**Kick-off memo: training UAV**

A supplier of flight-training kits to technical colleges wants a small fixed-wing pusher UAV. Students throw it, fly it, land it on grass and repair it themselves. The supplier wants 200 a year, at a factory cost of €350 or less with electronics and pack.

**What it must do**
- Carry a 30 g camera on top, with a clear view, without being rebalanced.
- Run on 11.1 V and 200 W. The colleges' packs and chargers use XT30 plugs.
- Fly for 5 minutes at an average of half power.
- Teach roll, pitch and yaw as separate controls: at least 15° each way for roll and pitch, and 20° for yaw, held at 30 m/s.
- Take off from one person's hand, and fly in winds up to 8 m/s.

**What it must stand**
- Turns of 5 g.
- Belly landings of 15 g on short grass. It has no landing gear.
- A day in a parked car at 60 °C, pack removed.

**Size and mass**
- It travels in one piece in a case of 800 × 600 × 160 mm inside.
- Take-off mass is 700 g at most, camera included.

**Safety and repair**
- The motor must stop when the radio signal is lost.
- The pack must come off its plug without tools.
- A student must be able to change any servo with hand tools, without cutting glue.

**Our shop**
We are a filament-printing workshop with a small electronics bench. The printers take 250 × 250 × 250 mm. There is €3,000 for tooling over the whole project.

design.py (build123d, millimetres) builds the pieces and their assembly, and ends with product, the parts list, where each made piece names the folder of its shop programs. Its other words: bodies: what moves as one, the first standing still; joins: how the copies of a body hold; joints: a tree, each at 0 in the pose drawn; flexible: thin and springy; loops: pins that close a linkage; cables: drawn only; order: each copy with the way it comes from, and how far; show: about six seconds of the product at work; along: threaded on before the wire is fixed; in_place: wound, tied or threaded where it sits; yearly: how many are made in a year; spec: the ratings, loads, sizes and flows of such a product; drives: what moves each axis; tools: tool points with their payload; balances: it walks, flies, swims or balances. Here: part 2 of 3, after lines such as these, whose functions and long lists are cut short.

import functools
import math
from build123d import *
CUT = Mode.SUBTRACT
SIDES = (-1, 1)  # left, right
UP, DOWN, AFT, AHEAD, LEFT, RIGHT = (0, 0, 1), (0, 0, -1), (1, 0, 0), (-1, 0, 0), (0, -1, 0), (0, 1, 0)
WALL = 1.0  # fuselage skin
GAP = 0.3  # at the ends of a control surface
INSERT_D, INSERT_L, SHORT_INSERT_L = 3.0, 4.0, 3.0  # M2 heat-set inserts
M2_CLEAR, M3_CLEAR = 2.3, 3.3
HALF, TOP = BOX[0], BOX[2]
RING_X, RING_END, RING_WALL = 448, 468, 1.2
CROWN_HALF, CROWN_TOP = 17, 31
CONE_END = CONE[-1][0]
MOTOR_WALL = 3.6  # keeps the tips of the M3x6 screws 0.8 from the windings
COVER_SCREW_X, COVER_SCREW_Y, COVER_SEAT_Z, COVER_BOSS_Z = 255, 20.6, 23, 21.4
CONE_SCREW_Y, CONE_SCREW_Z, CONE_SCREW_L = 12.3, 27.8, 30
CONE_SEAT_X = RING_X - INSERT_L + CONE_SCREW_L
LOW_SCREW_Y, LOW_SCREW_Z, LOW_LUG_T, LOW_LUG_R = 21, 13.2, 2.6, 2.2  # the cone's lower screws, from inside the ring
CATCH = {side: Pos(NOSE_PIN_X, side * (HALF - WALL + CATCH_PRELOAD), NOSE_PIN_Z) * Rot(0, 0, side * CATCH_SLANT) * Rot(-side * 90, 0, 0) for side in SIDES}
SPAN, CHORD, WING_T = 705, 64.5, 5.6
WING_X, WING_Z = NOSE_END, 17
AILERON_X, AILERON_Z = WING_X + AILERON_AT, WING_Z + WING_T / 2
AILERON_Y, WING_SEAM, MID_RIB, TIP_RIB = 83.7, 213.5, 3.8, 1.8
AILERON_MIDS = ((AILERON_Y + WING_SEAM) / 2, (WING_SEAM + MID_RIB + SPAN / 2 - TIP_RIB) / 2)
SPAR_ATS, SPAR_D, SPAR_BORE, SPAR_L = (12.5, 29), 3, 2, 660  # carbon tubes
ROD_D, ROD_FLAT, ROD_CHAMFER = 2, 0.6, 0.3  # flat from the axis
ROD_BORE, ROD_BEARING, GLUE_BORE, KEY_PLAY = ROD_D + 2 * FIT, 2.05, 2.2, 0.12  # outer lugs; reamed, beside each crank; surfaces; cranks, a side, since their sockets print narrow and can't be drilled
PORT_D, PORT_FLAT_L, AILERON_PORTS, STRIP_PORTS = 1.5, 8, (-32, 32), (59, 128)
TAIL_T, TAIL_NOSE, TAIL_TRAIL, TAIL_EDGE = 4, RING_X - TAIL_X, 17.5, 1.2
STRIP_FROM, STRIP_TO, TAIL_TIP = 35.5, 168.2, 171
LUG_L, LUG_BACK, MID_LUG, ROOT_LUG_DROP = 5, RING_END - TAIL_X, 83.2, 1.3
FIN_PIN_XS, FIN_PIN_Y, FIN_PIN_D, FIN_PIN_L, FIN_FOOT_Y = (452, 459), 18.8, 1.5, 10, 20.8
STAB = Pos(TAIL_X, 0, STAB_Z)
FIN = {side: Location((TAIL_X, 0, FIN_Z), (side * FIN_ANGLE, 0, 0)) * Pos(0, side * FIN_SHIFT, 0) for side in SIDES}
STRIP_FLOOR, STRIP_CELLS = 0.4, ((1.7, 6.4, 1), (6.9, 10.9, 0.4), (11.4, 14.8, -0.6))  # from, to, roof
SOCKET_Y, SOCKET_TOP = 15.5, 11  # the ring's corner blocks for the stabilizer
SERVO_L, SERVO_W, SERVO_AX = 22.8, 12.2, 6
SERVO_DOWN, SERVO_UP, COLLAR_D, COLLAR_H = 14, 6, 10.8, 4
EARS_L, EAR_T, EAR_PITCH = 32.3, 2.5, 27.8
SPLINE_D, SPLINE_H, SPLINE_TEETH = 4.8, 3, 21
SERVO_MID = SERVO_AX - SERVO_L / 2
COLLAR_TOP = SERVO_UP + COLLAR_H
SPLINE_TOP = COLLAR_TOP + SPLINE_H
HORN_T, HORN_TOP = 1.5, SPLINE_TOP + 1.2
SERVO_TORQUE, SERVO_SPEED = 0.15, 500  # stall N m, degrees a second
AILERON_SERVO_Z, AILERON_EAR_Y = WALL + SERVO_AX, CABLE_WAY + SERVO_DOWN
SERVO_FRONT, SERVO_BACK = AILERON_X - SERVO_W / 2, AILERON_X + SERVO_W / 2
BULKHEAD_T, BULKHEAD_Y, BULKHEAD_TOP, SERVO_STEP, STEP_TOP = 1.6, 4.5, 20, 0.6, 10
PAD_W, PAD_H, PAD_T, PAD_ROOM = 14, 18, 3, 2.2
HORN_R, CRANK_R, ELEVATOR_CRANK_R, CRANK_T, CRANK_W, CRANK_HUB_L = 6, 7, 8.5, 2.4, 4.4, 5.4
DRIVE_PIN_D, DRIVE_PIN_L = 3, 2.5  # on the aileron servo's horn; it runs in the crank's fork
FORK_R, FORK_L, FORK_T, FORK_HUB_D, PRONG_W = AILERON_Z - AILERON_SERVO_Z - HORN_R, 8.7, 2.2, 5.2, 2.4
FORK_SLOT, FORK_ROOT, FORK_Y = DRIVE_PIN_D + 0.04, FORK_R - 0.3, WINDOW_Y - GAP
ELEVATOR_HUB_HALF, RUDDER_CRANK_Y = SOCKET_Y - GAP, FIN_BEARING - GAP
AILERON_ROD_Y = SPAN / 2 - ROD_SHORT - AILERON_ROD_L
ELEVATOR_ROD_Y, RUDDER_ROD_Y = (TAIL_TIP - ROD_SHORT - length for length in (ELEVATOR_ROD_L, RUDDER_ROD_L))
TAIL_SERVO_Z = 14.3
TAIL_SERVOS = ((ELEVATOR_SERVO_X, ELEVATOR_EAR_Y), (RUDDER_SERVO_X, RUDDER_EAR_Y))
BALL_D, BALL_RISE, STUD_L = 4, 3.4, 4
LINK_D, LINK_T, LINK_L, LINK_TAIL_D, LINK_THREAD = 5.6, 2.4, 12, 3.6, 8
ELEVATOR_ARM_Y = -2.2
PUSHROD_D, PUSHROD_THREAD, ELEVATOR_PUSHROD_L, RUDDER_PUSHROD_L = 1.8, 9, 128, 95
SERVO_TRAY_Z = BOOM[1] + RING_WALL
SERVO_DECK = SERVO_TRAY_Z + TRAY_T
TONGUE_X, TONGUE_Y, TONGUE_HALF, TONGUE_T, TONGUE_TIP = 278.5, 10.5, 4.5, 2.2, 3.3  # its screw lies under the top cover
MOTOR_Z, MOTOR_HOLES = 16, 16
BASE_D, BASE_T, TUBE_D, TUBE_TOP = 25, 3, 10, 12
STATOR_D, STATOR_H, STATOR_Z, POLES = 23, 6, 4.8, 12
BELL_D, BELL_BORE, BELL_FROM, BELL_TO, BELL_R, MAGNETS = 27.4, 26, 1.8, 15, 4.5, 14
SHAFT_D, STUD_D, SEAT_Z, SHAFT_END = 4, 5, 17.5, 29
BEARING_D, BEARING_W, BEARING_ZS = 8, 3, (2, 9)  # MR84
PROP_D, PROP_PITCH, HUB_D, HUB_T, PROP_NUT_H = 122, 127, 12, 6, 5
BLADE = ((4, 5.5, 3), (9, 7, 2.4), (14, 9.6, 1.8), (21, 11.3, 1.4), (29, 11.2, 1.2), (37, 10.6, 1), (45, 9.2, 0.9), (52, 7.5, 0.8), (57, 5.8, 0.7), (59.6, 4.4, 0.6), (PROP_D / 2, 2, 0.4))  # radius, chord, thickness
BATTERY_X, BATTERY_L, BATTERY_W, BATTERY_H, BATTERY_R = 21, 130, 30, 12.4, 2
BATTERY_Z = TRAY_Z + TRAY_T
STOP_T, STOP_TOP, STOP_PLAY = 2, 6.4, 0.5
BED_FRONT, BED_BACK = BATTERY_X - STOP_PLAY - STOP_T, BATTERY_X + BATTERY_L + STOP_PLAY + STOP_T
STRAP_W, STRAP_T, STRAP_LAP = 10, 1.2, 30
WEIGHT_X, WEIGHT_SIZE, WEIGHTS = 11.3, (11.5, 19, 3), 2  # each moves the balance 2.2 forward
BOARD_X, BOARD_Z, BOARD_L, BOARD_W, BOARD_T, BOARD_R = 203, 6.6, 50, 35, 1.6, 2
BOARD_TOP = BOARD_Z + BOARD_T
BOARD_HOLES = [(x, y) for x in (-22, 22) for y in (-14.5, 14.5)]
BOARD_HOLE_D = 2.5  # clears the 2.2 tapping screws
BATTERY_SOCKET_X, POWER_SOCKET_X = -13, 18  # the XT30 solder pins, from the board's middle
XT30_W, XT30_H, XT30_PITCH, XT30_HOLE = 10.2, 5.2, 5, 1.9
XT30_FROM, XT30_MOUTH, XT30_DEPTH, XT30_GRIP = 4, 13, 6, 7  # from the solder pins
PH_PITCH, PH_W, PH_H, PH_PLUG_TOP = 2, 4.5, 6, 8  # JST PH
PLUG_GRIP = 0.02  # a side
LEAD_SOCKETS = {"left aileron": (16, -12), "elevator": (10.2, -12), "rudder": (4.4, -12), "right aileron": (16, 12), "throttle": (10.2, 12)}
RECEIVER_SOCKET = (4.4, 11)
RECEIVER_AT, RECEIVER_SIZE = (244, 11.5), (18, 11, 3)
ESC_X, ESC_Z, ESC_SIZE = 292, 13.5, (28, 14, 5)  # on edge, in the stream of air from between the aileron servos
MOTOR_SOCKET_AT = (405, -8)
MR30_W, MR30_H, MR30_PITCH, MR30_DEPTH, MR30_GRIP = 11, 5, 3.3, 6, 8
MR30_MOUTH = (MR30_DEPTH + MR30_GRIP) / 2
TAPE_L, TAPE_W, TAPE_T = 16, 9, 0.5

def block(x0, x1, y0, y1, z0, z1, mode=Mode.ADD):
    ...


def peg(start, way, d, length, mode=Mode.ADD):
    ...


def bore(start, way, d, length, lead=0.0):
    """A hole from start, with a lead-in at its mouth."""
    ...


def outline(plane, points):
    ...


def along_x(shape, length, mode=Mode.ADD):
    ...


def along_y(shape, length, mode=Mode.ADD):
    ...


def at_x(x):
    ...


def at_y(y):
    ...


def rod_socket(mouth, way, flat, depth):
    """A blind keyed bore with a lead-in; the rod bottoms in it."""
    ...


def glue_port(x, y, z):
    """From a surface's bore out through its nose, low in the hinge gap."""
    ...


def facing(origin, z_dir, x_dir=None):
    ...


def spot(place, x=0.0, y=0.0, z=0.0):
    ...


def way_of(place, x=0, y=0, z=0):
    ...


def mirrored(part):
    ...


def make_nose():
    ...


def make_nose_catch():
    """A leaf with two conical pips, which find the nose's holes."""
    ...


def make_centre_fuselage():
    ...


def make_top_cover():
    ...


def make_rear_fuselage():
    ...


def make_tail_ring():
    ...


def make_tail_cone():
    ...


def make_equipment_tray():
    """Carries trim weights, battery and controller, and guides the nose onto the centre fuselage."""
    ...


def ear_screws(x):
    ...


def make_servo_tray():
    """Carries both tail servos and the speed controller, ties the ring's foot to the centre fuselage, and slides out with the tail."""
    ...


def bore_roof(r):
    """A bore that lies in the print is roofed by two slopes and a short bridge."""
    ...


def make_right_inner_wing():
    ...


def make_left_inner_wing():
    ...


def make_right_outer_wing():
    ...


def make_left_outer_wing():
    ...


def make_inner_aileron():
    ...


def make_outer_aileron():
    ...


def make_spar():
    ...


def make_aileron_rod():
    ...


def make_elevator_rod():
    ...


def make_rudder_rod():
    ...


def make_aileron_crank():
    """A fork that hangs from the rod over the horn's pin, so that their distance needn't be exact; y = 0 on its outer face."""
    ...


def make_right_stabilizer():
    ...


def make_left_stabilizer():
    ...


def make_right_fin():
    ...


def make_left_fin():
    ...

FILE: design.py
def make_right_tail_strip():
    """Elevator half or rudder."""
    t, length = TAIL_T / 2, STRIP_TO - STRIP_FROM
    spans = ((STRIP_FROM, MID_LUG - GAP), (MID_LUG + LUG_L + GAP, STRIP_TO))
    with BuildPart() as strip:
        with BuildSketch(at_y(STRIP_FROM)) as section:
            with BuildLine():
                ThreePointArc((0, t), (-t, 0), (0, -t))
                Polyline((0, -t), (TAIL_TRAIL, -t), (TAIL_TRAIL, TAIL_EDGE - t))
                ThreePointArc((TAIL_TRAIL, TAIL_EDGE - t), (9, 1.15), (0, t))
            make_face()
        along_y(section.sketch, length)
        notch = LUG_BACK + 1
        block(-t - 1, notch, MID_LUG - GAP, MID_LUG + LUG_L + GAP, -t - 1, t + 1, CUT)
        for front, back, roof in STRIP_CELLS:
            for start, end in spans:
                block(front, back, start + 0.9, end - 0.9, STRIP_FLOOR - t, roof, CUT)
        for start, end in spans:
            bore((0, end, 0), LEFT, GLUE_BORE, end - start, ROD_CHAMFER)
        along_y(outline(at_y(STRIP_FROM), bore_roof(GLUE_BORE / 2 + 0.01)), length, CUT)
        for y in STRIP_PORTS:
            glue_port(0, y, 0)
    return strip.part


def make_left_tail_strip():
    return mirrored(make_right_tail_strip())


def crank_arm(y, radius):
    with BuildSketch(at_y(y - CRANK_T / 2)) as plate:
        SlotCenterPoint((0, radius / 2), (0, 0), CRANK_W)
        with Locations((0, radius)):
            Circle(1.05, mode=CUT)
    return plate.sketch


def make_elevator_crank():
    """Reaches from bearing to bearing, and joins the rods of both halves."""
    with BuildPart() as crank:
        peg((0, -ELEVATOR_HUB_HALF, 0), RIGHT, CRANK_W, 2 * ELEVATOR_HUB_HALF)
        along_y(crank_arm(ELEVATOR_ARM_Y, ELEVATOR_CRANK_R), CRANK_T)
        block(CRANK_W / 2 - 0.2, CRANK_W, -SOCKET_Y, SOCKET_Y, -CRANK_W, 2 * ELEVATOR_CRANK_R, CUT)  # it is printed on this flat
        for side in SIDES:
            rod_socket((0, side * ELEVATOR_HUB_HALF, 0), (0, -side, 0), AHEAD, ELEVATOR_HUB_HALF - ELEVATOR_ROD_Y)
            bore((0, side * (ELEVATOR_ROD_Y + 1.2), 0), AHEAD, 1, CRANK_W)  # lets air and spare glue out
    return crank.part


def make_right_tail_crank():
    """For the right rudder."""
    with BuildPart() as crank:
        along_y(crank_arm(0, CRANK_R), CRANK_T)
        peg((0, -CRANK_T / 2, 0), RIGHT, CRANK_W, CRANK_HUB_L)
        rod_socket((0, -CRANK_T / 2, 0), RIGHT, AHEAD, RUDDER_CRANK_Y - RUDDER_ROD_Y)
    return crank.part


def make_left_tail_crank():
    return mirrored(make_right_tail_crank())


def pushrod(length):
    with BuildPart() as rod:
        peg((-length / 2, 0, 0), (1, 0, 0), PUSHROD_D, length)
        for way in SIDES:
            peg((way * length / 2, 0, 0), (-way, 0, 0), 2, PUSHROD_THREAD)  # M2, rolled
    return rod.part


def make_elevator_pushrod():
    return pushrod(ELEVATOR_PUSHROD_L)


def make_rudder_pushrod():
    return pushrod(RUDDER_PUSHROD_L)


# ---------------------------------------------------------------- bought units

def hexagon(z, across_flats, height, mode=Mode.ADD):
    with BuildSketch(Plane.XY.offset(z)) as sketch:
        RegularPolygon(across_flats / 2, 6, major_radius=False)
    extrude(sketch.sketch, amount=height, mode=mode)


def make_ball_stud():
    with BuildPart() as stud:
        Sphere(BALL_D / 2)
        block(-3, 3, -3, 3, 1.6, 3, CUT)
        hexagon(1.6, 1.3, -1.2, CUT)
        peg((0, 0, 0), DOWN, 1.8, BALL_RISE)
        peg((0, 0, 0.9 - BALL_RISE), DOWN, 3.6, 0.9)
        peg((0, 0, -BALL_RISE), DOWN, 2, STUD_L)
    return stud.part


def make_ball_socket():
    with BuildPart() as link:
        Cylinder(LINK_D / 2, LINK_T)
        with Locations(Plane((2, 0, 0), z_dir=(1, 0, 0))):
            Cone(LINK_T / 2 - 0.1, LINK_TAIL_D / 2, 2, align=(Align.CENTER, Align.CENTER, Align.MIN))
        peg((4, 0, 0), (1, 0, 0), LINK_TAIL_D, LINK_L - 4)
        Sphere(BALL_D / 2 + 0.01, mode=CUT)
        bore((LINK_L, 0, 0), (-1, 0, 0), 2, LINK_THREAD)
    return link.part


def servo_case(ears):
    with BuildPart() as case:
        block(SERVO_AX - SERVO_L, SERVO_AX, -SERVO_W / 2, SERVO_W / 2, -SERVO_DOWN, SERVO_UP)
        fillet(case.edges().filter_by(Axis.Z), 0.8)
        chamfer(case.edges().group_by(Axis.Z)[-1], 0.5)
        for z in (3.2, -10):  # seams between lid, middle and floor
            with BuildSketch(Plane.XY.offset(z)):
                with Locations((SERVO_MID, 0)):
                    Rectangle(SERVO_L + 1, SERVO_W + 1)
                    Rectangle(SERVO_L - 0.5, SERVO_W - 0.5, mode=CUT)
            extrude(amount=0.25, mode=CUT)
        if ears:
            with BuildSketch():
                with Locations((SERVO_MID, 0)):
                    RectangleRounded(EARS_L, SERVO_W, 1)
                    with GridLocations(EAR_PITCH, 1, 2, 1):
                        Circle(M2_CLEAR / 2, mode=CUT)
            extrude(amount=EAR_T)
        peg((0, 0, SERVO_UP), UP, COLLAR_D, COLLAR_H)
        peg((-6.6, 0, SERVO_UP), UP, 5.6, COLLAR_H)  # cover of the last gear stage
        bore((0, 0, COLLAR_TOP), DOWN, SPLINE_D + 0.1, 4)
        block(SERVO_AX - 2.5, SERVO_AX, -2, 2, -SERVO_DOWN, 2.5 - SERVO_DOWN, CUT)  # where the lead comes out
    return case.part


def make_aileron_servo_case():
    return servo_case(ears=False)


def make_tail_servo_case():
    return servo_case(ears=True)


def make_servo_output():
    with BuildPart() as output:
        peg((0, 0, COLLAR_TOP - 3.9), UP, SPLINE_D, SPLINE_H + 3.9)
        with Locations((0, 0, SPLINE_TOP - 1.3)):
            with PolarLocations(SPLINE_D / 2, SPLINE_TEETH):
                Box(0.48, 0.3, 2.6, mode=CUT)
        bore((0, 0, SPLINE_TOP), DOWN, 2, 5)
    return output.part


def spline_socket(foot):
    """Slides on the servo's 21-tooth spline, until its floor meets the spline's end."""
    with BuildSketch(Plane.XY.offset(foot)) as sketch:
        Circle(SPLINE_D / 2 + 0.06)
        with PolarLocations(SPLINE_D / 2, SPLINE_TEETH):
            Rectangle(0.36, 0.2, mode=CUT)
    extrude(sketch.sketch, amount=SPLINE_TOP - foot, mode=CUT)


def servo_horn(ways):
    with BuildPart() as horn:
        peg((0, 0, COLLAR_TOP + 0.5), UP, 6.8, HORN_TOP - COLLAR_TOP - 0.5)
        with BuildSketch(Plane.XY.offset(HORN_TOP - HORN_T)):
            for way in ways:
                SlotCenterPoint((0, way * HORN_R / 2), (0, 0), 4.4)
                with Locations((0, way * HORN_R)):
                    Circle(1.05, mode=CUT)
        extrude(amount=HORN_T)
        spline_socket(COLLAR_TOP)
        bore((0, 0, HORN_TOP), DOWN, M2_CLEAR, 2)
    return horn.part


def make_single_horn():
    return servo_horn((1,))


def make_double_horn():
    return servo_horn(SIDES)


def make_drive_pin():
    return washer(DRIVE_PIN_D, 2, DRIVE_PIN_L)


def make_servo_pad():
    with BuildPart() as pad:
        block(0, PAD_T, -PAD_W / 2, PAD_W / 2, 0, PAD_H)
    return pad.part


def make_motor_base():
    with BuildPart() as base:
        with BuildSketch():
            Circle(BASE_D / 2)
            with PolarLocations(9.3, 4, 45):
                SlotOverall(7.4, 3.4, rotation=90, mode=CUT)
            with PolarLocations(MOTOR_HOLES / 2, 4):
                Circle(1.5, mode=CUT)
        extrude(amount=BASE_T)
        peg((0, 0, 0), UP, TUBE_D, TUBE_TOP)
        bore((0, 0, 0), UP, BEARING_D, BEARING_ZS[0] + BEARING_W)
        bore((0, 0, TUBE_TOP), DOWN, BEARING_D, BEARING_W)
        bore((0, 0, 0), UP, BEARING_D - 1, TUBE_TOP)
    return base.part


def make_motor_stator():
    with BuildPart() as stator:
        with BuildSketch(Plane.XY.offset(STATOR_Z)):
            Circle(STATOR_D / 2)
            Circle(STATOR_D / 2 - 0.9, mode=CUT)
            with PolarLocations(STATOR_D / 2, POLES, 180 / POLES):
                Rectangle(3, 1.3, mode=CUT)
            with PolarLocations(8.3, POLES):
                Rectangle(5, 1.4)
            Circle(6.2)
            Circle(TUBE_D / 2, mode=CUT)
        extrude(amount=STATOR_H)
    return stator.part


def make_motor_windings():
    with BuildPart() as windings:
        coil = []
        for r, width in ((6.3, 2.9), (10.2, 4.7)):
            with BuildSketch(at_x(r)) as turn:
                with Locations((0, STATOR_Z + STATOR_H / 2)):
                    RectangleRounded(width, STATOR_H + 3.2, 1.3)
                    Rectangle(1.5, STATOR_H + 0.1, mode=CUT)
            coil.append(turn.sketch)
        one = loft(coil, mode=Mode.PRIVATE)
        with PolarLocations(0, POLES):
            add(one)
        with Locations((0, 0, STATOR_Z - 0.9)):
            Torus(6.4, 0.5)  # the star point
    return windings.part


def make_motor_bell():
    with BuildPart() as bell:
        with BuildSketch(Plane.XZ):
            with BuildLine():
                Polyline((BELL_BORE / 2, BELL_FROM), (BELL_D / 2, BELL_FROM), (BELL_D / 2, BELL_TO - BELL_R))
                RadiusArc((BELL_D / 2, BELL_TO - BELL_R), (BELL_D / 2 - BELL_R, BELL_TO), -BELL_R)
                Polyline((BELL_D / 2 - BELL_R, BELL_TO), (5.5, BELL_TO), (4.5, SEAT_Z), (SHAFT_D / 2, SEAT_Z), (SHAFT_D / 2, TUBE_TOP), (2.7, TUBE_TOP), (2.7, TUBE_TOP + 0.7),
                         (5, BELL_TO - 1.4), (10.4, BELL_TO - 1.4), (BELL_BORE / 2, STATOR_Z + STATOR_H + 0.6), (BELL_BORE / 2, BELL_FROM))
            make_face()
        revolve(axis=Axis.Z)
        with BuildSketch(Plane.XY.offset(TUBE_TOP - 1)) as windows:  # four wide windows between twin spokes
            Circle(12.4)
            Circle(5.8, mode=CUT)
            with PolarLocations(0, 2, 0, 180):
                Rectangle(BELL_D, 4.8, mode=CUT)
            fillet(windows.vertices(), 1.2)
            with PolarLocations(9.1, 4):
                SlotOverall(6.6, 2.6)
        extrude(amount=5, mode=CUT)
    return bell.part


def make_motor_magnet():
    with BuildPart() as magnet:
        with BuildSketch(Plane.XY.offset(STATOR_Z - 0.5)):
            Circle(BELL_BORE / 2)
            Circle(STATOR_D / 2 + 0.2, mode=CUT)
            with Locations((BELL_BORE / 2, 0)):
                Rectangle(6, 4.4, mode=Mode.INTERSECT)
        extrude(amount=STATOR_H + 1)
    return magnet.part


def make_motor_shaft():
    """With the shim and the retaining screw under the lower bearing."""
    with BuildPart() as shaft:
        peg((0, 0, BEARING_ZS[0]), UP, SHAFT_D, SEAT_Z - BEARING_ZS[0])
        peg((0, 0, SEAT_Z), UP, STUD_D, SHAFT_END - SEAT_Z)
        chamfer(shaft.edges().group_by(Axis.Z)[-1], 0.5)
        peg((0, 0, BEARING_ZS[0]), DOWN, 5.4, 0.4)
        peg((0, 0, BEARING_ZS[0]), DOWN, 4.8, 1.6)
        hexagon(BEARING_ZS[0] - 1.6, 2, 1.2, CUT)
    return shaft.part


def washer(outside, inside, height):
    with BuildPart() as ring:
        peg((0, 0, 0), UP, outside, height)
        bore((0, 0, 0), UP, inside, height)
    return ring.part


def make_motor_bearing_outer():
    return washer(BEARING_D, 5.6, BEARING_W)


def make_motor_bearing_inner():
    return washer(5.5, SHAFT_D, BEARING_W)


def blade_section(r, chord, thick):
    """Flat behind, cambered toward the nose, at the angle that the pitch gives."""
    angle = min(math.atan(PROP_PITCH / (2 * math.pi * r)), math.radians(50))
    z = HUB_T - 0.3 - chord * math.sin(angle) / 2
    lead, trail = (-chord / 2, 0), (chord / 2, 0)
    with BuildSketch(Plane((r, 0, z), x_dir=(0, math.cos(angle), math.sin(angle)), z_dir=(1, 0, 0))) as sketch:
        with BuildLine():
            Bezier(lead, (-chord / 2, -1.5 * thick), (0, -1.1 * thick), (chord / 2, -0.25))
            Polyline((chord / 2, -0.25), trail, lead)
        make_face()
    return sketch.sketch


def make_propeller():
    with BuildPart() as propeller:
        Cylinder(HUB_D / 2, HUB_T, rotation=(0, 0, 90), align=(Align.CENTER, Align.CENTER, Align.MIN))
        blade = loft([blade_section(*row) for row in BLADE], mode=Mode.PRIVATE)
        with PolarLocations(0, 2):
            add(blade)
        bore((0, 0, 0), UP, STUD_D + 0.1, HUB_T)
    return propeller.part


def make_propeller_nut():
    with BuildPart() as nut:
        peg((0, 0, 0), UP, 10, 0.8)
        hexagon(0.8, 8, PROP_NUT_H - 1.6)
        peg((0, 0, 0), UP, 7.4, PROP_NUT_H)
        bore((0, 0, 0), UP, STUD_D, PROP_NUT_H)
    return nut.part


def make_battery():
    with BuildPart() as pack:
        with BuildSketch(at_x(0)) as section:
            with Locations((0, BATTERY_H / 2)):
                RectangleRounded(BATTERY_W, BATTERY_H, BATTERY_R)
        along_x(section.sketch, BATTERY_L)
        chamfer(pack.faces().filter_by(Axis.X).edges(), 1)
        block(BATTERY_L - 1, BATTERY_L + 12, 8.5, 14, 4.4, 8.4)  # JST XH balance plug, stowed on its short lead
    return pack.part


def make_battery_strap():
    """One turn lengthwise, over the pack and under both end stops."""
    top, middle = BATTERY_Z + BATTERY_H, BATTERY_X + BATTERY_L / 2
    turn = [(BED_FRONT, BATTERY_Z), (BED_BACK, BATTERY_Z), (BED_BACK, STOP_TOP), (BATTERY_X + BATTERY_L, top), (BATTERY_X, top), (BED_FRONT, STOP_TOP)]
    with BuildPart() as strap:
        with BuildSketch(at_y(-STRAP_W / 2)) as band:
            Polygon(*turn, align=None)
            offset(amount=STRAP_T)
            Polygon(*turn, align=None, mode=CUT)
        along_y(band.sketch, STRAP_W)
        block(middle - STRAP_LAP / 2, middle + STRAP_LAP / 2, -STRAP_W / 2, STRAP_W / 2, top, top + 2 * STRAP_T)
    return strap.part


def make_trim_weight():
    with BuildPart() as weight:
        Box(*WEIGHT_SIZE, align=(Align.CENTER, Align.CENTER, Align.MIN))
        fillet(weight.edges().filter_by(Axis.Z), 1)
    return weight.part


def make_flight_controller():
    with BuildPart() as board:
        with BuildSketch():
            RectangleRounded(BOARD_L, BOARD_W, BOARD_R)
            with Locations(*BOARD_HOLES):
                Circle(BOARD_HOLE_D / 2, mode=CUT)
            with Locations(*[(x, side * XT30_PITCH / 2) for x in (BATTERY_SOCKET_X, POWER_SOCKET_X) for side in SIDES]):
                Circle(XT30_HOLE / 2, mode=CUT)
        extrude(amount=BOARD_T)
    return board.part


def xt30_section(x, less=0.0):
    """Keyed by two cut corners on the minus side."""
    w, h = XT30_W / 2 - less, XT30_H / 2 - less
    return outline(at_x(x), [(y, XT30_H / 2 + z) for y, z in ((-w, -h), (w - 1, -h), (w, 1 - h), (w, h - 1), (w - 1, h), (-w, h))])


def xt30_pins():
    for side in SIDES:
        peg((-0.8, side * XT30_PITCH / 2, XT30_H / 2), (1, 0, 0), 1.8, XT30_FROM + 1)
        peg((0, side * XT30_PITCH / 2, XT30_H / 2), DOWN, 1.6, XT30_H / 2 + BOARD_T + 0.6)


def make_power_socket():
    with BuildPart() as socket:
        along_x(xt30_section(XT30_FROM), XT30_MOUTH - XT30_FROM)
        along_x(xt30_section(XT30_MOUTH - XT30_DEPTH, 0.6), XT30_DEPTH, CUT)
        xt30_pins()
    return socket.part


def make_battery_socket():
    return mirrored(make_power_socket())


def make_power_plug():
    with BuildPart() as plug:
        along_x(xt30_section(XT30_MOUTH - XT30_DEPTH, 0.6 - PLUG_GRIP), XT30_DEPTH)
        along_x(xt30_section(XT30_MOUTH), XT30_GRIP)
    return plug.part


def ph_socket(pins):
    length = PH_PITCH * (pins - 1) + 3.9
    with BuildPart() as socket:
        block(-PH_W / 2, PH_W / 2, -length / 2, length / 2, 0, PH_H)
        block(0.5 - PH_W / 2, PH_W / 2 - 0.5, 0.5 - length / 2, length / 2 - 0.5, 1.5, PH_H, CUT)
        block(0, PH_W / 2, -1, 1, 2.5, PH_H, CUT)  # keyway
    return socket.part


def ph_plug(pins):
    length = PH_PITCH * (pins - 1) + 3.9
    with BuildPart() as plug:
        wall = 0.5 - PLUG_GRIP
        block(wall - PH_W / 2, PH_W / 2 - wall, wall - length / 2, length / 2 - wall, 1.5, PH_PLUG_TOP)
        block(-PH_W / 2, PH_W / 2, -length / 2, length / 2, PH_H + 1, PH_PLUG_TOP)
        block(0, PH_W / 2, -0.9, 0.9, 3, PH_PLUG_TOP)  # key
    return plug.part


def make_lead_socket():
    return ph_socket(3)


def make_lead_plug():
    return ph_plug(3)


def make_receiver_socket():
    return ph_socket(4)


def make_receiver_plug():
    return ph_plug(4)


def make_receiver():
    length, width, height = RECEIVER_SIZE
    with BuildPart() as receiver:
        block(-length / 2, length / 2, -width / 2, width / 2, 0, height / 2)
        block(-3, length / 2 - 1, 1 - width / 2, width / 2 - 1, 0, height)  # screening can
        peg((-6.5, -3, 0), UP, 2, height)  # ceramic aerial
    return receiver.part


def mr30_section(x, less=0.0):
    """Keyed by a cut corner."""
    w, low, high = MR30_W / 2 - less, less, MR30_H - less
    return outline(at_x(x), [(-w, low), (w, low), (w, high - 1), (w - 1, high), (-w, high)])


def make_motor_socket():
    with BuildPart() as socket:
        along_x(mr30_section(-MR30_MOUTH), 2 * MR30_MOUTH)
        along_x(mr30_section(MR30_MOUTH - MR30_DEPTH, 0.6), MR30_DEPTH, CUT)
    return socket.part


def make_motor_plug():
    with BuildPart() as plug:
        along_x(mr30_section(MR30_MOUTH - MR30_DEPTH, 0.6 - PLUG_GRIP), MR30_DEPTH)
        along_x(mr30_section(MR30_MOUTH), MR30_GRIP)
    return plug.part


def make_speed_controller():
    length, width, height = ESC_SIZE
    with BuildPart() as esc:
        block(-length / 2, length / 2, -width / 2, width / 2, 0, height)
        fillet(esc.edges().filter_by(Axis.X), 1)
        with Locations((5, 0, height + 0.7)):
            with GridLocations(1, 2.4, 1, 5):
                Box(16, 1, 1.4)  # heat sink
        peg((-length / 2, 4, height + 1.5), AFT, 5, 10)  # input capacitor
    return esc.part


def tape(length, width):
    with BuildPart() as pad:
        block(-length / 2, length / 2, -width / 2, width / 2, 0, TAPE_T)
    return pad.part


def make_tape_pad():
    return tape(TAPE_L, TAPE_W)


def screw(d, length, head_d, head_h, key, point=0.12):
    """Head above z = 0, shank below it; a hexagon socket of the size key, or else a cross recess."""
    with BuildPart() as part:
        peg((0, 0, 0), DOWN, d, length)
        chamfer(part.edges().group_by(Axis.Z)[0], point * d)
        if head_h:
            peg((0, 0, 0), UP, head_d, head_h)
            fillet(part.edges().group_by(Axis.Z)[-1], 0.1 * head_h if head_h >= d else 0.6 * head_h)
        if key:
            hexagon(head_h, key, -0.55 * d, CUT)
        else:
            with Locations((0, 0, head_h)):
                for angle in (0, 90):
                    Box(d, d / 4, 1.1 * d, rotation=(0, 0, angle), mode=CUT)
    return part.part


def make_m2_nut():
    with BuildPart() as nut:
        hexagon(0, 4, 1.6)
        bore((0, 0, 0), UP, 2, 1.6)
    return nut.part


def make_insert(length=INSERT_L):
    with BuildPart() as insert:
        peg((0, 0, 0), DOWN, INSERT_D, length)
        bore((0, 0, 0), DOWN, 2, length)
    return insert.part


def make_fin_pin():
    with BuildPart() as pin:
        peg((0, 0, 0), UP, FIN_PIN_D, FIN_PIN_L)
        chamfer(pin.edges().filter_by(GeomType.CIRCLE), 0.15)
    return pin.part


# ---------------------------------------------------------------- places

WING = Pos(WING_X, 0, WING_Z)
MOTOR = facing((CONE_END, 0, MOTOR_Z), (1, 0, 0), (0, 1, 0))
BOARD = Pos(BOARD_X, 0, BOARD_Z)
AILERON_SERVO = {side: facing((AILERON_X, side * AILERON_EAR_Y, AILERON_SERVO_Z), (0, side, 0), DOWN) for side in SIDES}
ELEVATOR_SERVO, RUDDER_SERVO = (facing((x, y, TAIL_SERVO_Z), (0, 1, 0), (-1, 0, 0)) for x, y in TAIL_SERVOS)
AILERON_HORN = {side: AILERON_SERVO[side] * Rot(0, 0, 90) for side in SIDES}
OUTWARD = {side: Pos(AILERON_X, 0, AILERON_Z) * Rot(0, 0, 90 - side * 90) for side in SIDES}  # y along an aileron's hinge, toward the tip
ELEVATOR_ARM = STAB * Pos(0, ELEVATOR_ARM_Y, 0)
RUDDER_CRANK = {side: FIN[side] * Pos(0, side * (RUDDER_CRANK_Y - CRANK_T / 2), 0) * Rot(180, 0, 0) for side in SIDES}

# Ball studs, z from the foot to the ball: on the horns, then on the cranks; elevator, left rudder, right rudder
HORN_STUDS = [servo * Pos(0, way * HORN_R, HORN_TOP + BALL_RISE) for servo, way in ((ELEVATOR_SERVO, 1), (RUDDER_SERVO, 1), (RUDDER_SERVO, -1))]
CRANK_STUDS = [crank * Pos(0, way * (CRANK_T / 2 + BALL_RISE), r) * Rot(-90 * way, 0, 0)
               for crank, way, r in ((ELEVATOR_ARM, 1, ELEVATOR_CRANK_R), (RUDDER_CRANK[-1], -1, CRANK_R), (RUDDER_CRANK[1], 1, CRANK_R))]
PULLS = [(b.position - a.position).normalized() for a, b in zip(HORN_STUDS, CRANK_STUDS)]


def link_place(stud, pull):
    axis = way_of(stud, z=1)
    return facing(stud.position, axis - pull * axis.dot(pull), pull)


def pushrod_place(k):
    return Pos((CRANK_STUDS[k].position - HORN_STUDS[k].position) / 2) * link_place(HORN_STUDS[k], PULLS[k])


def tail_rod_place(hinge_line, side, start):
    """With the flats ahead."""
    return hinge_line * Rot(90 - side * 90, 0, 0) * Pos(0, start, 0) * Rot(0, 90, 0)


BATTERY_SOCKET, POWER_SOCKET = BOARD * Pos(BATTERY_SOCKET_X, 0, BOARD_T) * Rot(0, 0, 180), BOARD * Pos(POWER_SOCKET_X, 0, BOARD_T)
RECEIVER_PLUG = BOARD * Pos(*RECEIVER_SOCKET, BOARD_T)
LEAD_PLUGS = [BOARD * Pos(x, y, BOARD_T) for x, y in LEAD_SOCKETS.values()]
ESC_TAPE = facing((ESC_X, TONGUE_Y - TONGUE_HALF, ESC_Z), LEFT, AFT)
ESC = ESC_TAPE * Pos(0, 0, TAPE_T)
MOTOR_SOCKET = Pos(*MOTOR_SOCKET_AT, SERVO_DECK + TAPE_T)
LOW_SCREWS = [facing((RING_END, side * LOW_SCREW_Y, LOW_SCREW_Z), AHEAD) for side in SIDES]

if __name__ == "__main__":
    inner_aileron, outer_aileron = make_inner_aileron(), make_outer_aileron()
    left_strip, right_strip = make_left_tail_strip(), make_right_tail_strip()

    spar, aileron_rod, elevator_rod, rudder_rod, rudder_pushrod = make_spar(), make_aileron_rod(), make_elevator_rod(), make_rudder_rod(), make_rudder_pushrod()
    aileron_crank, single_horn, drive_pin, servo_pad = make_aileron_crank(), make_single_horn(), make_drive_pin(), make_servo_pad()
    aileron_case, tail_case, output = make_aileron_servo_case(), make_tail_servo_case(), make_servo_output()
    stud, socket, nut, fin_pin = make_ball_stud(), make_ball_socket(), make_m2_nut(), make_fin_pin()
    insert, short_insert = make_insert(), make_insert(SHORT_INSERT_L)
    magnet, bearing_outer, bearing_inner = make_motor_magnet(), make_motor_bearing_outer(), make_motor_bearing_inner()
    power_plug, lead_socket, lead_plug = make_power_plug(), make_lead_socket(), make_lead_plug()
    catch, weight, pad = make_nose_catch(), make_trim_weight(), make_tape_pad()
    pin_screw, horn_screw, cover_screw = (screw(2, length, 4, 1.6, None) for length in (4, 5, 6))
    cone_screw, low_screw = (screw(2, length, 3.8, 2, 1.5) for length in (CONE_SCREW_L, 6))
    motor_screw, ear_screw, board_screw = screw(3, 6, 5.7, 1.65, 2), screw(2.2, 9.5, 4.2, 1.8, None, 0.4), screw(2.2, 6.5, 4.2, 1.8, None, 0.4)
    assembly = Compound(children=[
        Location() * make_centre_fuselage(),  # Centre fuselage-1
        Location() * make_nose(),  # Nose-1
        Location() * make_top_cover(),  # Top cover-1
        Location() * make_rear_fuselage(),  # Rear fuselage-1
        Location() * make_tail_ring(),  # Tail ring-1
        Location() * make_tail_cone(),  # Tail cone-1
        Location() * make_equipment_tray(),  # Equipment tray-1
        Location() * make_servo_tray(),  # Servo tray-1
        WING * make_left_inner_wing(),  # Left inner wing-1
        WING * make_right_inner_wing(),  # Right inner wing-1
        WING * make_left_outer_wing(),  # Left outer wing-1
        WING * make_right_outer_wing(),  # Right outer wing-1
        *[WING * Pos(at, 0, WING_T / 2) * spar for at in SPAR_ATS],  # Spar
        *[WING * Pos(0, side * AILERON_MIDS[0], 0) * inner_aileron for side in SIDES],  # Inner aileron
        *[WING * Pos(0, side * AILERON_MIDS[1], 0) * outer_aileron for side in SIDES],  # Outer aileron
        *[OUTWARD[side] * Pos(0, AILERON_ROD_Y, 0) * aileron_rod for side in SIDES],  # Aileron rod
        *[OUTWARD[side] * Pos(0, FORK_Y, 0) * aileron_crank for side in SIDES],  # Aileron crank
        *[AILERON_SERVO[side] * aileron_case for side in SIDES],  # Aileron servo case
        *[Pos(SERVO_BACK + PAD_ROOM - PAD_T, side * (BULKHEAD_Y + 0.5 + PAD_W / 2), WALL + 1) * servo_pad for side in SIDES],  # Servo pad
        *[AILERON_HORN[side] * output for side in SIDES],  # Aileron servo output
        *[AILERON_HORN[side] * single_horn for side in SIDES],  # Aileron horn
        *[AILERON_HORN[side] * Pos(0, 0, HORN_TOP) * horn_screw for side in SIDES],  # Spline screw
        *[AILERON_HORN[side] * Pos(0, HORN_R, HORN_TOP - HORN_T - DRIVE_PIN_L) * drive_pin for side in SIDES],  # Drive pin
        *[AILERON_HORN[side] * Pos(0, HORN_R, HORN_TOP) * pin_screw for side in SIDES],  # Pin screw
        STAB * make_left_stabilizer(),  # Left stabilizer-1
        STAB * make_right_stabilizer(),  # Right stabilizer-1
        FIN[-1] * make_left_fin(),  # Left fin-1
        FIN[1] * make_right_fin(),  # Right fin-1
        *[place * left_strip for place in (STAB, FIN[-1])],  # Left tail strip
        *[place * right_strip for place in (STAB, FIN[1])],  # Right tail strip
        *[Pos(x, side * FIN_PIN_Y, CROWN_TOP - FIN_PIN_L + 0.3) * fin_pin for side in SIDES for x in FIN_PIN_XS],  # Fin pin
        *[tail_rod_place(STAB, side, ELEVATOR_ROD_Y) * elevator_rod for side in SIDES],  # Elevator rod
        *[tail_rod_place(FIN[side], side, RUDDER_ROD_Y) * rudder_rod for side in SIDES],  # Rudder rod
        STAB * make_elevator_crank(),  # Elevator crank-1
        RUDDER_CRANK[-1] * make_left_tail_crank(),  # Left tail crank-1
        RUDDER_CRANK[1] * make_right_tail_crank(),  # Right tail crank-1
        *[place * tail_case for place in (ELEVATOR_SERVO, RUDDER_SERVO)],  # Tail servo case
        *[place * output for place in (ELEVATOR_SERVO, RUDDER_SERVO)],  # Tail servo output
        ELEVATOR_SERVO * single_horn,  # Elevator horn-1
        RUDDER_SERVO * make_double_horn(),  # Rudder horn-1
        *[place * Pos(0, 0, HORN_TOP) * horn_screw for place in (ELEVATOR_SERVO, RUDDER_SERVO)],  # Spline screw
        *[facing((at, y + EAR_T, TAIL_SERVO_Z), (0, 1, 0)) * ear_screw for x, y in TAIL_SERVOS for at in ear_screws(x)],  # Ear screw
        *[place * stud for place in HORN_STUDS + CRANK_STUDS],  # Ball stud
        *[link_place(place, pull) * socket for place, pull in zip(HORN_STUDS + CRANK_STUDS, PULLS + [-pull for pull in PULLS])],  # Ball socket
        *[place * Pos(0, 0, -BALL_RISE - HORN_T - 1.6) * nut for place in HORN_STUDS],  # Stud nut
        *[place * Pos(0, 0, -BALL_RISE - CRANK_T - 1.6) * nut for place in CRANK_STUDS],  # Stud nut
        pushrod_place(0) * make_elevator_pushrod(),  # Elevator pushrod-1
        *[pushrod_place(k) * rudder_pushrod for k in (1, 2)],  # Rudder pushrod
        MOTOR * make_motor_base(),  # Motor base-1
        MOTOR * make_motor_stator(),  # Motor stator-1
        MOTOR * make_motor_windings(),  # Motor windings-1
        MOTOR * make_motor_bell(),  # Motor bell-1
        MOTOR * make_motor_shaft(),  # Motor shaft-1
        *[MOTOR * Rot(0, 0, 360 / MAGNETS * k) * magnet for k in range(MAGNETS)],  # Motor magnet
        *[MOTOR * Pos(0, 0, z) * bearing_outer for z in BEARING_ZS],  # Motor bearing outer ring
        *[MOTOR * Pos(0, 0, z) * bearing_inner for z in BEARING_ZS],  # Motor bearing inner ring
        *[MOTOR * Rot(0, 0, 90 * k) * Pos(MOTOR_HOLES / 2, 0, -MOTOR_WALL) * Rot(180, 0, 0) * motor_screw for k in range(4)],  # Motor screw
        MOTOR * Pos(0, 0, SEAT_Z) * make_propeller(),  # Propeller-1
        MOTOR * Pos(0, 0, SEAT_Z + HUB_T) * make_propeller_nut(),  # Propeller nut-1
        *[Pos(COVER_SCREW_X, side * COVER_SCREW_Y, COVER_BOSS_Z) * insert for side in SIDES],  # Insert
        *[facing((RING_X, side * CONE_SCREW_Y, CONE_SCREW_Z), (1, 0, 0)) * insert for side in SIDES],  # Insert
        *[place * short_insert for place in (Pos(TONGUE_X, TONGUE_Y, SERVO_TRAY_Z), *LOW_SCREWS)],  # Short insert
        *[place * Pos(0, 0, LOW_LUG_T) * low_screw for place in LOW_SCREWS],  # Lower cone screw
        Pos(TONGUE_X, TONGUE_Y, SERVO_TRAY_Z + TONGUE_T) * horn_screw,  # Tray screw-1
        *[CATCH[side] * catch for side in SIDES],  # Nose catch
        *[Pos(COVER_SCREW_X, side * COVER_SCREW_Y, COVER_SEAT_Z) * cover_screw for side in SIDES],  # Cover screw
        *[facing((CONE_SEAT_X, side * CONE_SCREW_Y, CONE_SCREW_Z), (1, 0, 0)) * cone_screw for side in SIDES],  # Cone screw
        Pos(BATTERY_X, 0, BATTERY_Z) * make_battery(),  # Battery-1
        Location() * make_battery_strap(),  # Battery strap-1
        *[Pos(WEIGHT_X, 0, BATTERY_Z + k * WEIGHT_SIZE[2]) * weight for k in range(WEIGHTS)],  # Trim weight
        BOARD * make_flight_controller(),  # Flight controller-1
        *[BOARD * Pos(x, y, BOARD_T) * board_screw for x, y in BOARD_HOLES],  # Board screw
        BATTERY_SOCKET * make_battery_socket(),  # Battery socket-1
        POWER_SOCKET * make_power_socket(),  # Power socket-1
        *[place * power_plug for place in (BATTERY_SOCKET * Pos(0, 0, XT30_H) * Rot(180, 0, 0), POWER_SOCKET)],  # Power plug
        *[place * lead_socket for place in LEAD_PLUGS],  # Lead socket
        *[place * lead_plug for place in LEAD_PLUGS],  # Lead plug
        RECEIVER_PLUG * make_receiver_socket(),  # Receiver socket-1
        RECEIVER_PLUG * make_receiver_plug(),  # Receiver plug-1
        *[place * pad for place in (Pos(*RECEIVER_AT, WALL), ESC_TAPE, Pos(*MOTOR_SOCKET_AT, SERVO_DECK))],  # Tape pad
        Pos(*RECEIVER_AT, WALL + TAPE_T) * make_receiver(),  # Receiver-1
        ESC * make_speed_controller(),  # Speed controller-1
        MOTOR_SOCKET * make_motor_socket(),  # Motor socket-1
        MOTOR_SOCKET * make_motor_plug(),  # Motor plug-1
    ])


# ---------------------------------------------------------------- product

def copies(name, *numbers):
    return [f"{name}-{n}" for n in numbers]


def every(name, count):
    return copies(name, *range(1, count + 1))


def printed(folder, finish):
    return {"folder": folder, "material": "PETG", "finish": finish}


def wire(folder, material):
    return {"folder": folder, "material": material, "finish": material}


def unit(name, material, finish, grams, *threads):
    return {"bought": name, "material": material, "finish": finish, "grams": grams, **({"threads": list(threads)} if threads else {})}


def thread(male, d, pitch, start, end):
    return {"male": male, "d": d, "pitch": pitch, "from": list(start), "to": list(end)}


def rod_threads(length):
    return [thread(True, 2, 0.4, (way * length / 2, 0, 0), (way * (length / 2 - PUSHROD_THREAD), 0, 0)) for way in SIDES]


def hinge(name, at, axis, throw=None):
    return {"name": name, "type": "hinge", "on": "frame", "moves": name, "at": list(at), "axis": list(axis), **({"range": [-throw, throw]} if throw else {})}


def servo_drive(joint, kind, n, ratio):
    stall = SERVO_TORQUE * ratio * 0.9  # a tenth is lost in the links
    return {"joint": joint, "by": [f"{kind} servo case-{n}", f"{kind} servo output-{n}"], "rated": round(stall / 3, 3), "peak": round(stall, 3), "speed": round(SERVO_SPEED / ratio)}


def put(names, way=None, travel=20):
    return {"put": [names] if isinstance(names, str) else names, **({"from": list(way), "travel": travel} if way is not None else {})}


def cable(d, colour, *points):
    return {"d": d, "finish": f"{colour} rubber", "through": [["frame", list(p[:3]), list(p[3]) if len(p) > 3 else list(AFT)] for p in points]}


def lead(colours, plug, high, *points):
    """A ribbon of cores: up out of its plug on the controller, over its neighbours, and on through the points."""
    (x, y), top, cores = plug, BOARD_TOP + PH_PLUG_TOP, []
    for k, colour in enumerate(colours):
        place = k - (len(colours) - 1) / 2
        way = [(BOARD_X + x, y + place * 1.4, top, UP), (BOARD_X + x + high, y + place * CORE_PITCH, top + high)]
        for *at, heading in (p if len(p) > 3 else (*p, AFT) for p in points):
            beside = Vector(-heading[1], heading[0], 0).normalized()
            way.append((*(Vector(at) + beside * place * CORE_PITCH), heading))
        cores.append(cable(CORE_D, colour, *way))
    return cores


WHITE, NAVY = "#ecebe6 plastic", "#1c1f66 plastic"
AILERON_SERVO_UNIT = "hobby servo micro 9 g, 23 x 12 x 24, ears cut off, plastic gears, 5 V, 0.15 N m"
TAIL_SERVO_UNIT = "hobby servo micro 9 g, 23 x 12 x 24, plastic gears, 5 V, 0.15 N m"
MOTOR_UNIT = "brushless outrunner motor 2306, 2450 KV, 11.1 V, 40 A, shaft 5"
LINK_UNIT = "model ball link M2, ball 4"
HORN_UNIT = "servo horn, one arm, 21-tooth spline"
SPLINE_THREAD = thread(False, 2, 0.4, (0, 0, SPLINE_TOP), (0, 0, SPLINE_TOP - 5))
AILERON_THROW, ELEVATOR_THROW, RUDDER_THROW = 20, 20, 25  # each way
LEFT_RUDDER_RANGE = (-23.4, 27)  # what its slanted pushrod gives over the right rudder's throw
MOTOR_FIXED = ["Motor base-1", "Motor stator-1", "Motor windings-1", *every("Motor bearing outer ring", 2)]
MOTOR_TURNING = ["Motor bell-1", "Motor shaft-1", *every("Motor magnet", MAGNETS), *every("Motor bearing inner ring", 2)]
PUSHRODS = {"elevator pushrod": "Elevator pushrod-1", "left pushrod": "Rudder pushrod-1", "right pushrod": "Rudder pushrod-2"}
HORN_BODIES, CRANK_BODIES = ("elevator servo", "rudder servo", "rudder servo"), ("elevator", "left rudder", "right rudder")
PORTS = ((1, "left", -1), (2, "right", 1))
CRANKS = ("Elevator crank-1", "Left tail crank-1", "Right tail crank-1")
SOCKETS = ["Battery socket-1", "Power socket-1", *every("Lead socket", 5), "Receiver socket-1"]
PLUGS = [*every("Power plug", 2), *every("Lead plug", 5), "Receiver plug-1"]
POWER_Z, PLUG_END = BOARD_TOP + XT30_H / 2, XT30_MOUTH + XT30_GRIP
ESC_FRONT, ESC_BACK, ESC_MID = ESC_X - ESC_SIZE[0] / 2, ESC_X + ESC_SIZE[0] / 2, spot(ESC, z=ESC_SIZE[2] / 2).Y
GAP_FRONT, GAP_BACK, OVERHEAD, BOARD_BACK = SERVO_FRONT - 3, SERVO_BACK, 22.2, BOARD_X + BOARD_L / 2
DIVE, POLARITY = (0.1, 0, -1), ((-1, "red"), (1, "black"))
LEAD_NOTCH = (SERVO_AX - 1.2, 0, 1.1 - SERVO_DOWN)
CORE_D, CORE_PITCH, SERVO_CORES = 0.8, 0.85, ("brown", "red", "orange")
POWER_D, POWER_PITCH, PHASE_Y = 2.3, 2.5, -12  # silicone wire of 18 AWG, from the pack to the motor's socket
MOTOR_LEAD_D, MOTOR_LEAD_PITCH, MOTOR_LEAD_Y = 1.8, 2, -6.8  # the motor's own leads, 20 AWG


def link_steps(k):
    """A pushrod with a ball link screwed on each end, and its crank."""
    return [put(list(PUSHRODS.values())[k]),
            put([f"Ball socket-{k + 1}", f"Ball stud-{k + 1}"], -PULLS[k]),
            put([f"Ball socket-{k + 4}", f"Ball stud-{k + 4}"], PULLS[k]),
            put(CRANKS[k], way_of(CRANK_STUDS[k], z=-1), 10),
            put(f"Stud nut-{k + 4}", way_of(CRANK_STUDS[k], z=-1), 10)]


product = {
    "name": "Aero X25 fixed-wing pusher drone",
    "yearly": 200,
    "pieces": {
        "Nose": printed("nose", WHITE),
        "Nose catch": {**printed("nose_catch", "black plastic"), "flexible": True},
        "Centre fuselage": printed("centre_fuselage", WHITE),
        "Top cover": printed("top_cover", WHITE),
        "Rear fuselage": printed("rear_fuselage", WHITE),
        "Tail ring": printed("tail_ring", NAVY),
        "Tail cone": printed("tail_cone", WHITE),
        "Equipment tray": printed("equipment_tray", WHITE),
        "Servo tray": printed("servo_tray", WHITE),
        "Left inner wing": printed("left_inner_wing", WHITE),
        "Right inner wing": printed("right_inner_wing", WHITE),
        "Left outer wing": printed("left_outer_wing", WHITE),
        "Right outer wing": printed("right_outer_wing", WHITE),
        "Inner aileron": printed("inner_aileron", NAVY),
        "Outer aileron": printed("outer_aileron", NAVY),
        "Aileron crank": printed("aileron_crank", "black plastic"),
        "Left stabilizer": printed("left_stabilizer", NAVY),
        "Right stabilizer": printed("right_stabilizer", NAVY),
        "Left fin": printed("left_fin", NAVY),
        "Right fin": printed("right_fin", NAVY),
        "Left tail strip": printed("left_tail_strip", WHITE),
        "Right tail strip": printed("right_tail_strip", WHITE),
        "Elevator crank": printed("elevator_crank", "black plastic"),
        "Left tail crank": printed("left_tail_crank", "black plastic"),
        "Right tail crank": printed("right_tail_crank", "black plastic"),
        "Aileron rod": wire("aileron_rod", "spring steel"),
        "Elevator rod": wire("elevator_rod", "aluminium 7075-T6"),
        "Rudder rod": wire("rudder_rod", "aluminium 7075-T6"),
        "Elevator pushrod": {**wire("elevator_pushrod", "stainless steel 304"), "threads": rod_threads(ELEVATOR_PUSHROD_L)},
        "Rudder pushrod": {**wire("rudder_pushrod", "stainless steel 304"), "threads": rod_threads(RUDDER_PUSHROD_L)},
        "Flight controller": {"folder": "flight_controller", "material": "FR4", "finish": "#1f4f9e plastic"},
        "Spar": unit("pultruded carbon tube 3 x 2 x 660", "carbon fibre", "black", 4),
        "Aileron servo case": unit(AILERON_SERVO_UNIT, "PA6-GF30", "#14142a plastic", 8.1),
        "Aileron servo output": unit(AILERON_SERVO_UNIT, "acetal (POM)", "white plastic", 0.5, SPLINE_THREAD),
        "Tail servo case": unit(TAIL_SERVO_UNIT, "PA6-GF30", "#14142a plastic", 8.5),
        "Tail servo output": unit(TAIL_SERVO_UNIT, "acetal (POM)", "white plastic", 0.5, SPLINE_THREAD),
        "Servo pad": unit("self-adhesive EVA foam pad 18 x 14 x 3", "foam", "black foam", 0.05),
        "Aileron horn": unit(HORN_UNIT, "acetal (POM)", "black plastic", 0.2),
        "Drive pin": unit("round brass spacer M2 x 2.5, threaded, outside 3", "brass", "brass", 0.1, thread(False, 2, 0.4, (0, 0, 0), (0, 0, DRIVE_PIN_L))),
        "Elevator horn": unit(HORN_UNIT, "acetal (POM)", "white plastic", 0.2),
        "Rudder horn": unit("servo horn, two arms, 21-tooth spline", "acetal (POM)", "white plastic", 0.2),
        "Ball stud": unit(LINK_UNIT, "brass", "brass", 0.4, thread(True, 2, 0.4, (0, 0, -BALL_RISE), (0, 0, -BALL_RISE - STUD_L))),
        "Ball socket": unit(LINK_UNIT, "PA6", "black plastic", 0.1, thread(False, 2, 0.4, (LINK_L, 0, 0), (LINK_L - LINK_THREAD, 0, 0))),  # the pushrod forms its own thread in the nylon, which locks it
        "Motor base": unit(MOTOR_UNIT, "aluminium 7075", "#5a2a14 paint", 3.6, *(thread(False, 3, 0.5, spot(Rot(0, 0, 90 * k), MOTOR_HOLES / 2), spot(Rot(0, 0, 90 * k), MOTOR_HOLES / 2, 0, BASE_T)) for k in range(4))),
        "Motor stator": unit(MOTOR_UNIT, "silicon steel", "grey steel", 7.4),
        "Motor windings": unit(MOTOR_UNIT, "copper", "copper", 6),
        "Motor bell": unit(MOTOR_UNIT, "aluminium and steel", "#e0a51e paint", 6),
        "Motor shaft": unit(MOTOR_UNIT, "steel", "stainless steel", 3.4, thread(True, STUD_D, 0.8, (0, 0, SEAT_Z), (0, 0, SHAFT_END))),
        "Motor magnet": unit(MOTOR_UNIT, "neodymium", "nickel", 0.3),
        "Motor bearing outer ring": unit(MOTOR_UNIT, "bearing steel", "stainless steel", 0.4),  # with balls and shields
        "Motor bearing inner ring": unit(MOTOR_UNIT, "bearing steel", "stainless steel", 0.2),
        "Propeller": unit("two-blade pusher propeller 4.8 x 5 inch, bore 5", "PA6-GF30", "black plastic", 2.6),
        "Propeller nut": unit("flanged low lock nut M5, aluminium", "aluminium", "black anodised", 0.5, thread(False, STUD_D, 0.8, (0, 0, 0), (0, 0, PROP_NUT_H))),
        "Battery": unit("lithium polymer battery 3S, 11.1 V, 1100 mAh, 35 C, 130 x 30 x 12.4", "lithium polymer cells in a sleeve", "#3a3f46 plastic", 106),
        "Battery strap": {**unit("hook-and-loop strap 10 x 330, 1.2 thick", "fabric", "red fabric", 2), "flexible": True},
        "Trim weight": unit("self-adhesive balance weight 5 g, 19 x 11.5 x 3", "steel", "zinc steel", 5),
        "Speed controller": unit("brushless speed controller 35 A, 2S to 4S, with brake and low-voltage cut-off", "circuit board in a sleeve", "black plastic", 6.5),
        "Motor socket": unit("MR30 three-pole cable socket, 30 A", "PA6 and brass", "yellow plastic", 1),
        "Motor plug": unit("MR30 three-pole cable connector, 30 A", "PA6 and brass", "yellow plastic", 1),
        "Receiver": unit("radio receiver 2.4 GHz, 5 V, 0.1 A, ceramic aerial", "circuit board", "green plastic", 0.8),
        "Tape pad": unit("double-sided foam tape 16 x 9", "foam", "grey foam", 0.05),
        "Battery socket": unit("XT30PW-M board connector, 30 A", "PA6 and brass", "yellow plastic", 1.1),
        "Power socket": unit("XT30PW-F board connector, 30 A", "PA6 and brass", "yellow plastic", 1.1),
        "Power plug": unit("XT30 cable connector, 30 A", "PA6 and brass", "yellow plastic", 1),
        "Lead socket": unit("JST PH header B3B-PH-K, 2 A", "PA6", "white plastic", 0.15),
        "Lead plug": unit("JST PH plug PHR-3, 2 A", "PA6", "white plastic", 0.15),
        "Receiver socket": unit("JST PH header B4B-PH-K, 2 A", "PA6", "white plastic", 0.2),
        "Receiver plug": unit("JST PH plug PHR-4, 2 A", "PA6", "white plastic", 0.2),
        "Spline screw": {"bought": "ISO7045 M2x5"},
        "Cover screw": {"bought": "ISO7045 M2x6"},
        "Tray screw": {"bought": "ISO7045 M2x5"},
        "Cone screw": {"bought": "ISO4762 M2x30", "finish": "zinc steel"},
        "Lower cone screw": {"bought": "ISO4762 M2x6", "finish": "zinc steel"},
        "Pin screw": {"bought": "ISO7045 M2x4"},  # locked with varnish
        "Motor screw": {"bought": "ISO7380 M3x6"},  # with a locking patch
        "Ear screw": {"bought": "TAPPING 2.2x9.5"},
        "Board screw": {"bought": "TAPPING 2.2x6.5"},
        "Stud nut": {"bought": "ISO4032 M2"},  # locked with varnish
        "Insert": {"bought": "INSERT M2x4"},
        "Short insert": {"bought": "INSERT M2x3"},
        "Fin pin": {"bought": "ISO2338 1.5x10"},
    },
    "bodies": {
        "frame": ["Centre fuselage-1"],
        **{f"{side} aileron": [f"{name}-{n}" for name in ("Inner aileron", "Outer aileron", "Aileron rod", "Aileron crank")] for n, side, _ in PORTS},
        **{f"{side} servo": [f"{name}-{n}" for name in ("Aileron servo output", "Aileron horn", "Spline screw", "Drive pin", "Pin screw")] for n, side, _ in PORTS},
        "elevator": ["Left tail strip-1", "Right tail strip-1", *every("Elevator rod", 2), CRANKS[0], "Ball stud-4", "Stud nut-4"],
        "left rudder": ["Left tail strip-2", "Rudder rod-1", CRANKS[1], "Ball stud-5", "Stud nut-5"],
        "right rudder": ["Right tail strip-2", "Rudder rod-2", CRANKS[2], "Ball stud-6", "Stud nut-6"],
        "elevator servo": ["Tail servo output-1", "Elevator horn-1", "Spline screw-3", "Ball stud-1", "Stud nut-1"],
        "rudder servo": ["Tail servo output-2", "Rudder horn-1", "Spline screw-4", *copies("Ball stud", 2, 3), *copies("Stud nut", 2, 3)],
        **{name: [rod, *copies("Ball socket", k + 1, k + 4)] for k, (name, rod) in enumerate(PUSHRODS.items())},
        "propeller": [*MOTOR_TURNING, "Propeller-1", "Propeller nut-1"],
    },
    "joins": [
        *[[name, "Centre fuselage-1", "glue"] for name in ("Rear fuselage-1", "Equipment tray-1", "Left inner wing-1", "Right inner wing-1", *every("Spar", 2))],
        *[[catch, other, how] for catch in every("Nose catch", 2) for other, how in (("Equipment tray-1", "glue"), ("Nose-1", "snap"))],
        *[[f"{side} {panel} wing-1", spar, "glue"] for side in ("Left", "Right") for panel in ("inner", "outer") for spar in every("Spar", 2)],
        *[[f"{side} outer wing-1", f"{side} inner wing-1", "glue"] for side in ("Left", "Right")],
        *[[name, f"Aileron rod-{n}", "glue"] for n in (1, 2) for name in (f"Inner aileron-{n}", f"Outer aileron-{n}", f"Aileron crank-{n}")],
        ["Servo tray-1", "Tail ring-1", "glue"],
        *[[f"{side} {panel}-1", "Tail ring-1", "glue"] for side in ("Left", "Right") for panel in ("stabilizer", "fin")],
        *[[pin, "Tail ring-1", "glue"] for pin in every("Fin pin", 4)],
        *[[name, f"Elevator rod-{n}", "glue"] for n, side, _ in PORTS for name in (f"{side.title()} tail strip-1", CRANKS[0])],
        *[[name, f"Rudder rod-{n}", "glue"] for n, side, _ in PORTS for name in (f"{side.title()} tail strip-2", CRANKS[n])],
        # The knurled inserts are melted into their holes, not pressed cold
        *[[insert, "Centre fuselage-1", "press"] for insert in (*copies("Insert", 1, 2), "Short insert-1")],
        *[[insert, "Rear fuselage-1", "press"] for insert in copies("Insert", 3, 4)],
        *[[insert, "Tail cone-1", "press"] for insert in copies("Short insert", 2, 3)],
        *[["Battery strap-1", held, "tie"] for held in ("Battery-1", "Equipment tray-1")],  # closed by hook and loop
        *[[socket, "Flight controller-1", "solder"] for socket in SOCKETS],
        # The plugs hold by their sprung contacts, and pull out by hand
        *[[plug, socket, "press"] for plug, socket in zip(PLUGS, SOCKETS)],
        ["Motor plug-1", "Motor socket-1", "press"],
        # Pads and weights are self-adhesive, and peel off
        *[[pad, "Centre fuselage-1", "glue"] for pad in every("Servo pad", 2)],
        ["Tape pad-1", "Centre fuselage-1", "glue"], ["Receiver-1", "Tape pad-1", "glue"],
        ["Tape pad-2", "Servo tray-1", "glue"], ["Speed controller-1", "Tape pad-2", "glue"],
        ["Tape pad-3", "Servo tray-1", "glue"], ["Motor socket-1", "Tape pad-3", "glue"],
        *[[weight, under, "glue"] for weight, under in zip(every("Trim weight", WEIGHTS), ["Equipment tray-1", *every("Trim weight", WEIGHTS)])],
    ],
    "joints": [
        *[hinge(f"{side} aileron", (AILERON_X, way * WING_SEAM, AILERON_Z), RIGHT, AILERON_THROW) for _, side, way in PORTS],
        hinge("elevator", STAB.position, RIGHT, ELEVATOR_THROW),
        {**hinge("left rudder", spot(FIN[-1], y=-MID_LUG), way_of(FIN[-1], y=-1)), "range": list(LEFT_RUDDER_RANGE)},
        hinge("right rudder", spot(FIN[1], y=MID_LUG), way_of(FIN[1], y=1), RUDDER_THROW),
        hinge("propeller", spot(MOTOR, z=BEARING_ZS[1]), AHEAD),
        *[hinge(f"{side} servo", spot(AILERON_SERVO[way], z=SERVO_UP + 2), RIGHT) for _, side, way in PORTS],
        hinge("elevator servo", spot(ELEVATOR_SERVO, z=SERVO_UP + 2), RIGHT),
        hinge("rudder servo", spot(RUDDER_SERVO, z=SERVO_UP + 2), RIGHT),
        *[{"name": name, "type": "ball", "on": horn, "moves": name, "at": list(stud.position), "axis": list(pull)} for name, horn, stud, pull in zip(PUSHRODS, HORN_BODIES, HORN_STUDS, PULLS)],
    ],
    "loops": [
        *[{"between": [name, crank], "type": "ball", "at": list(stud.position), "axis": list(way_of(stud, z=1))} for name, crank, stud in zip(PUSHRODS, CRANK_BODIES, CRANK_STUDS)],
        *[{"between": [f"{side} aileron", f"{side} servo"], "type": "slot", "at": list(spot(OUTWARD[way], 0, FORK_Y - FORK_T / 2, -FORK_R)), "axis": list(RIGHT), "along": list(DOWN)} for _, side, way in PORTS],
    ],
    "drives": [
        *[servo_drive(f"{side} aileron", "Aileron", n, FORK_R / HORN_R) for n, side, _ in PORTS],
        servo_drive("elevator", "Tail", 1, ELEVATOR_CRANK_R / HORN_R),
        servo_drive("right rudder", "Tail", 2, CRANK_R / HORN_R),  # the left rudder shares this servo and its torque
        {"joint": "propeller", "by": ["Motor base-1", "Motor bell-1"], "rated": 0.07, "peak": 0.11, "speed": 21000 * 6},  # 3.9 mN m an ampere at 18 and 28 A
    ],
    "tools": [{"on": "Top cover-1", "at": [COVER_SCREW_X - 8, 0, TOP + 8], "payload_kg": 0.03}],  # a camera, which is an extra: it is taped on the cover's flat top, with a free view, near the balance point
    "balances": True,
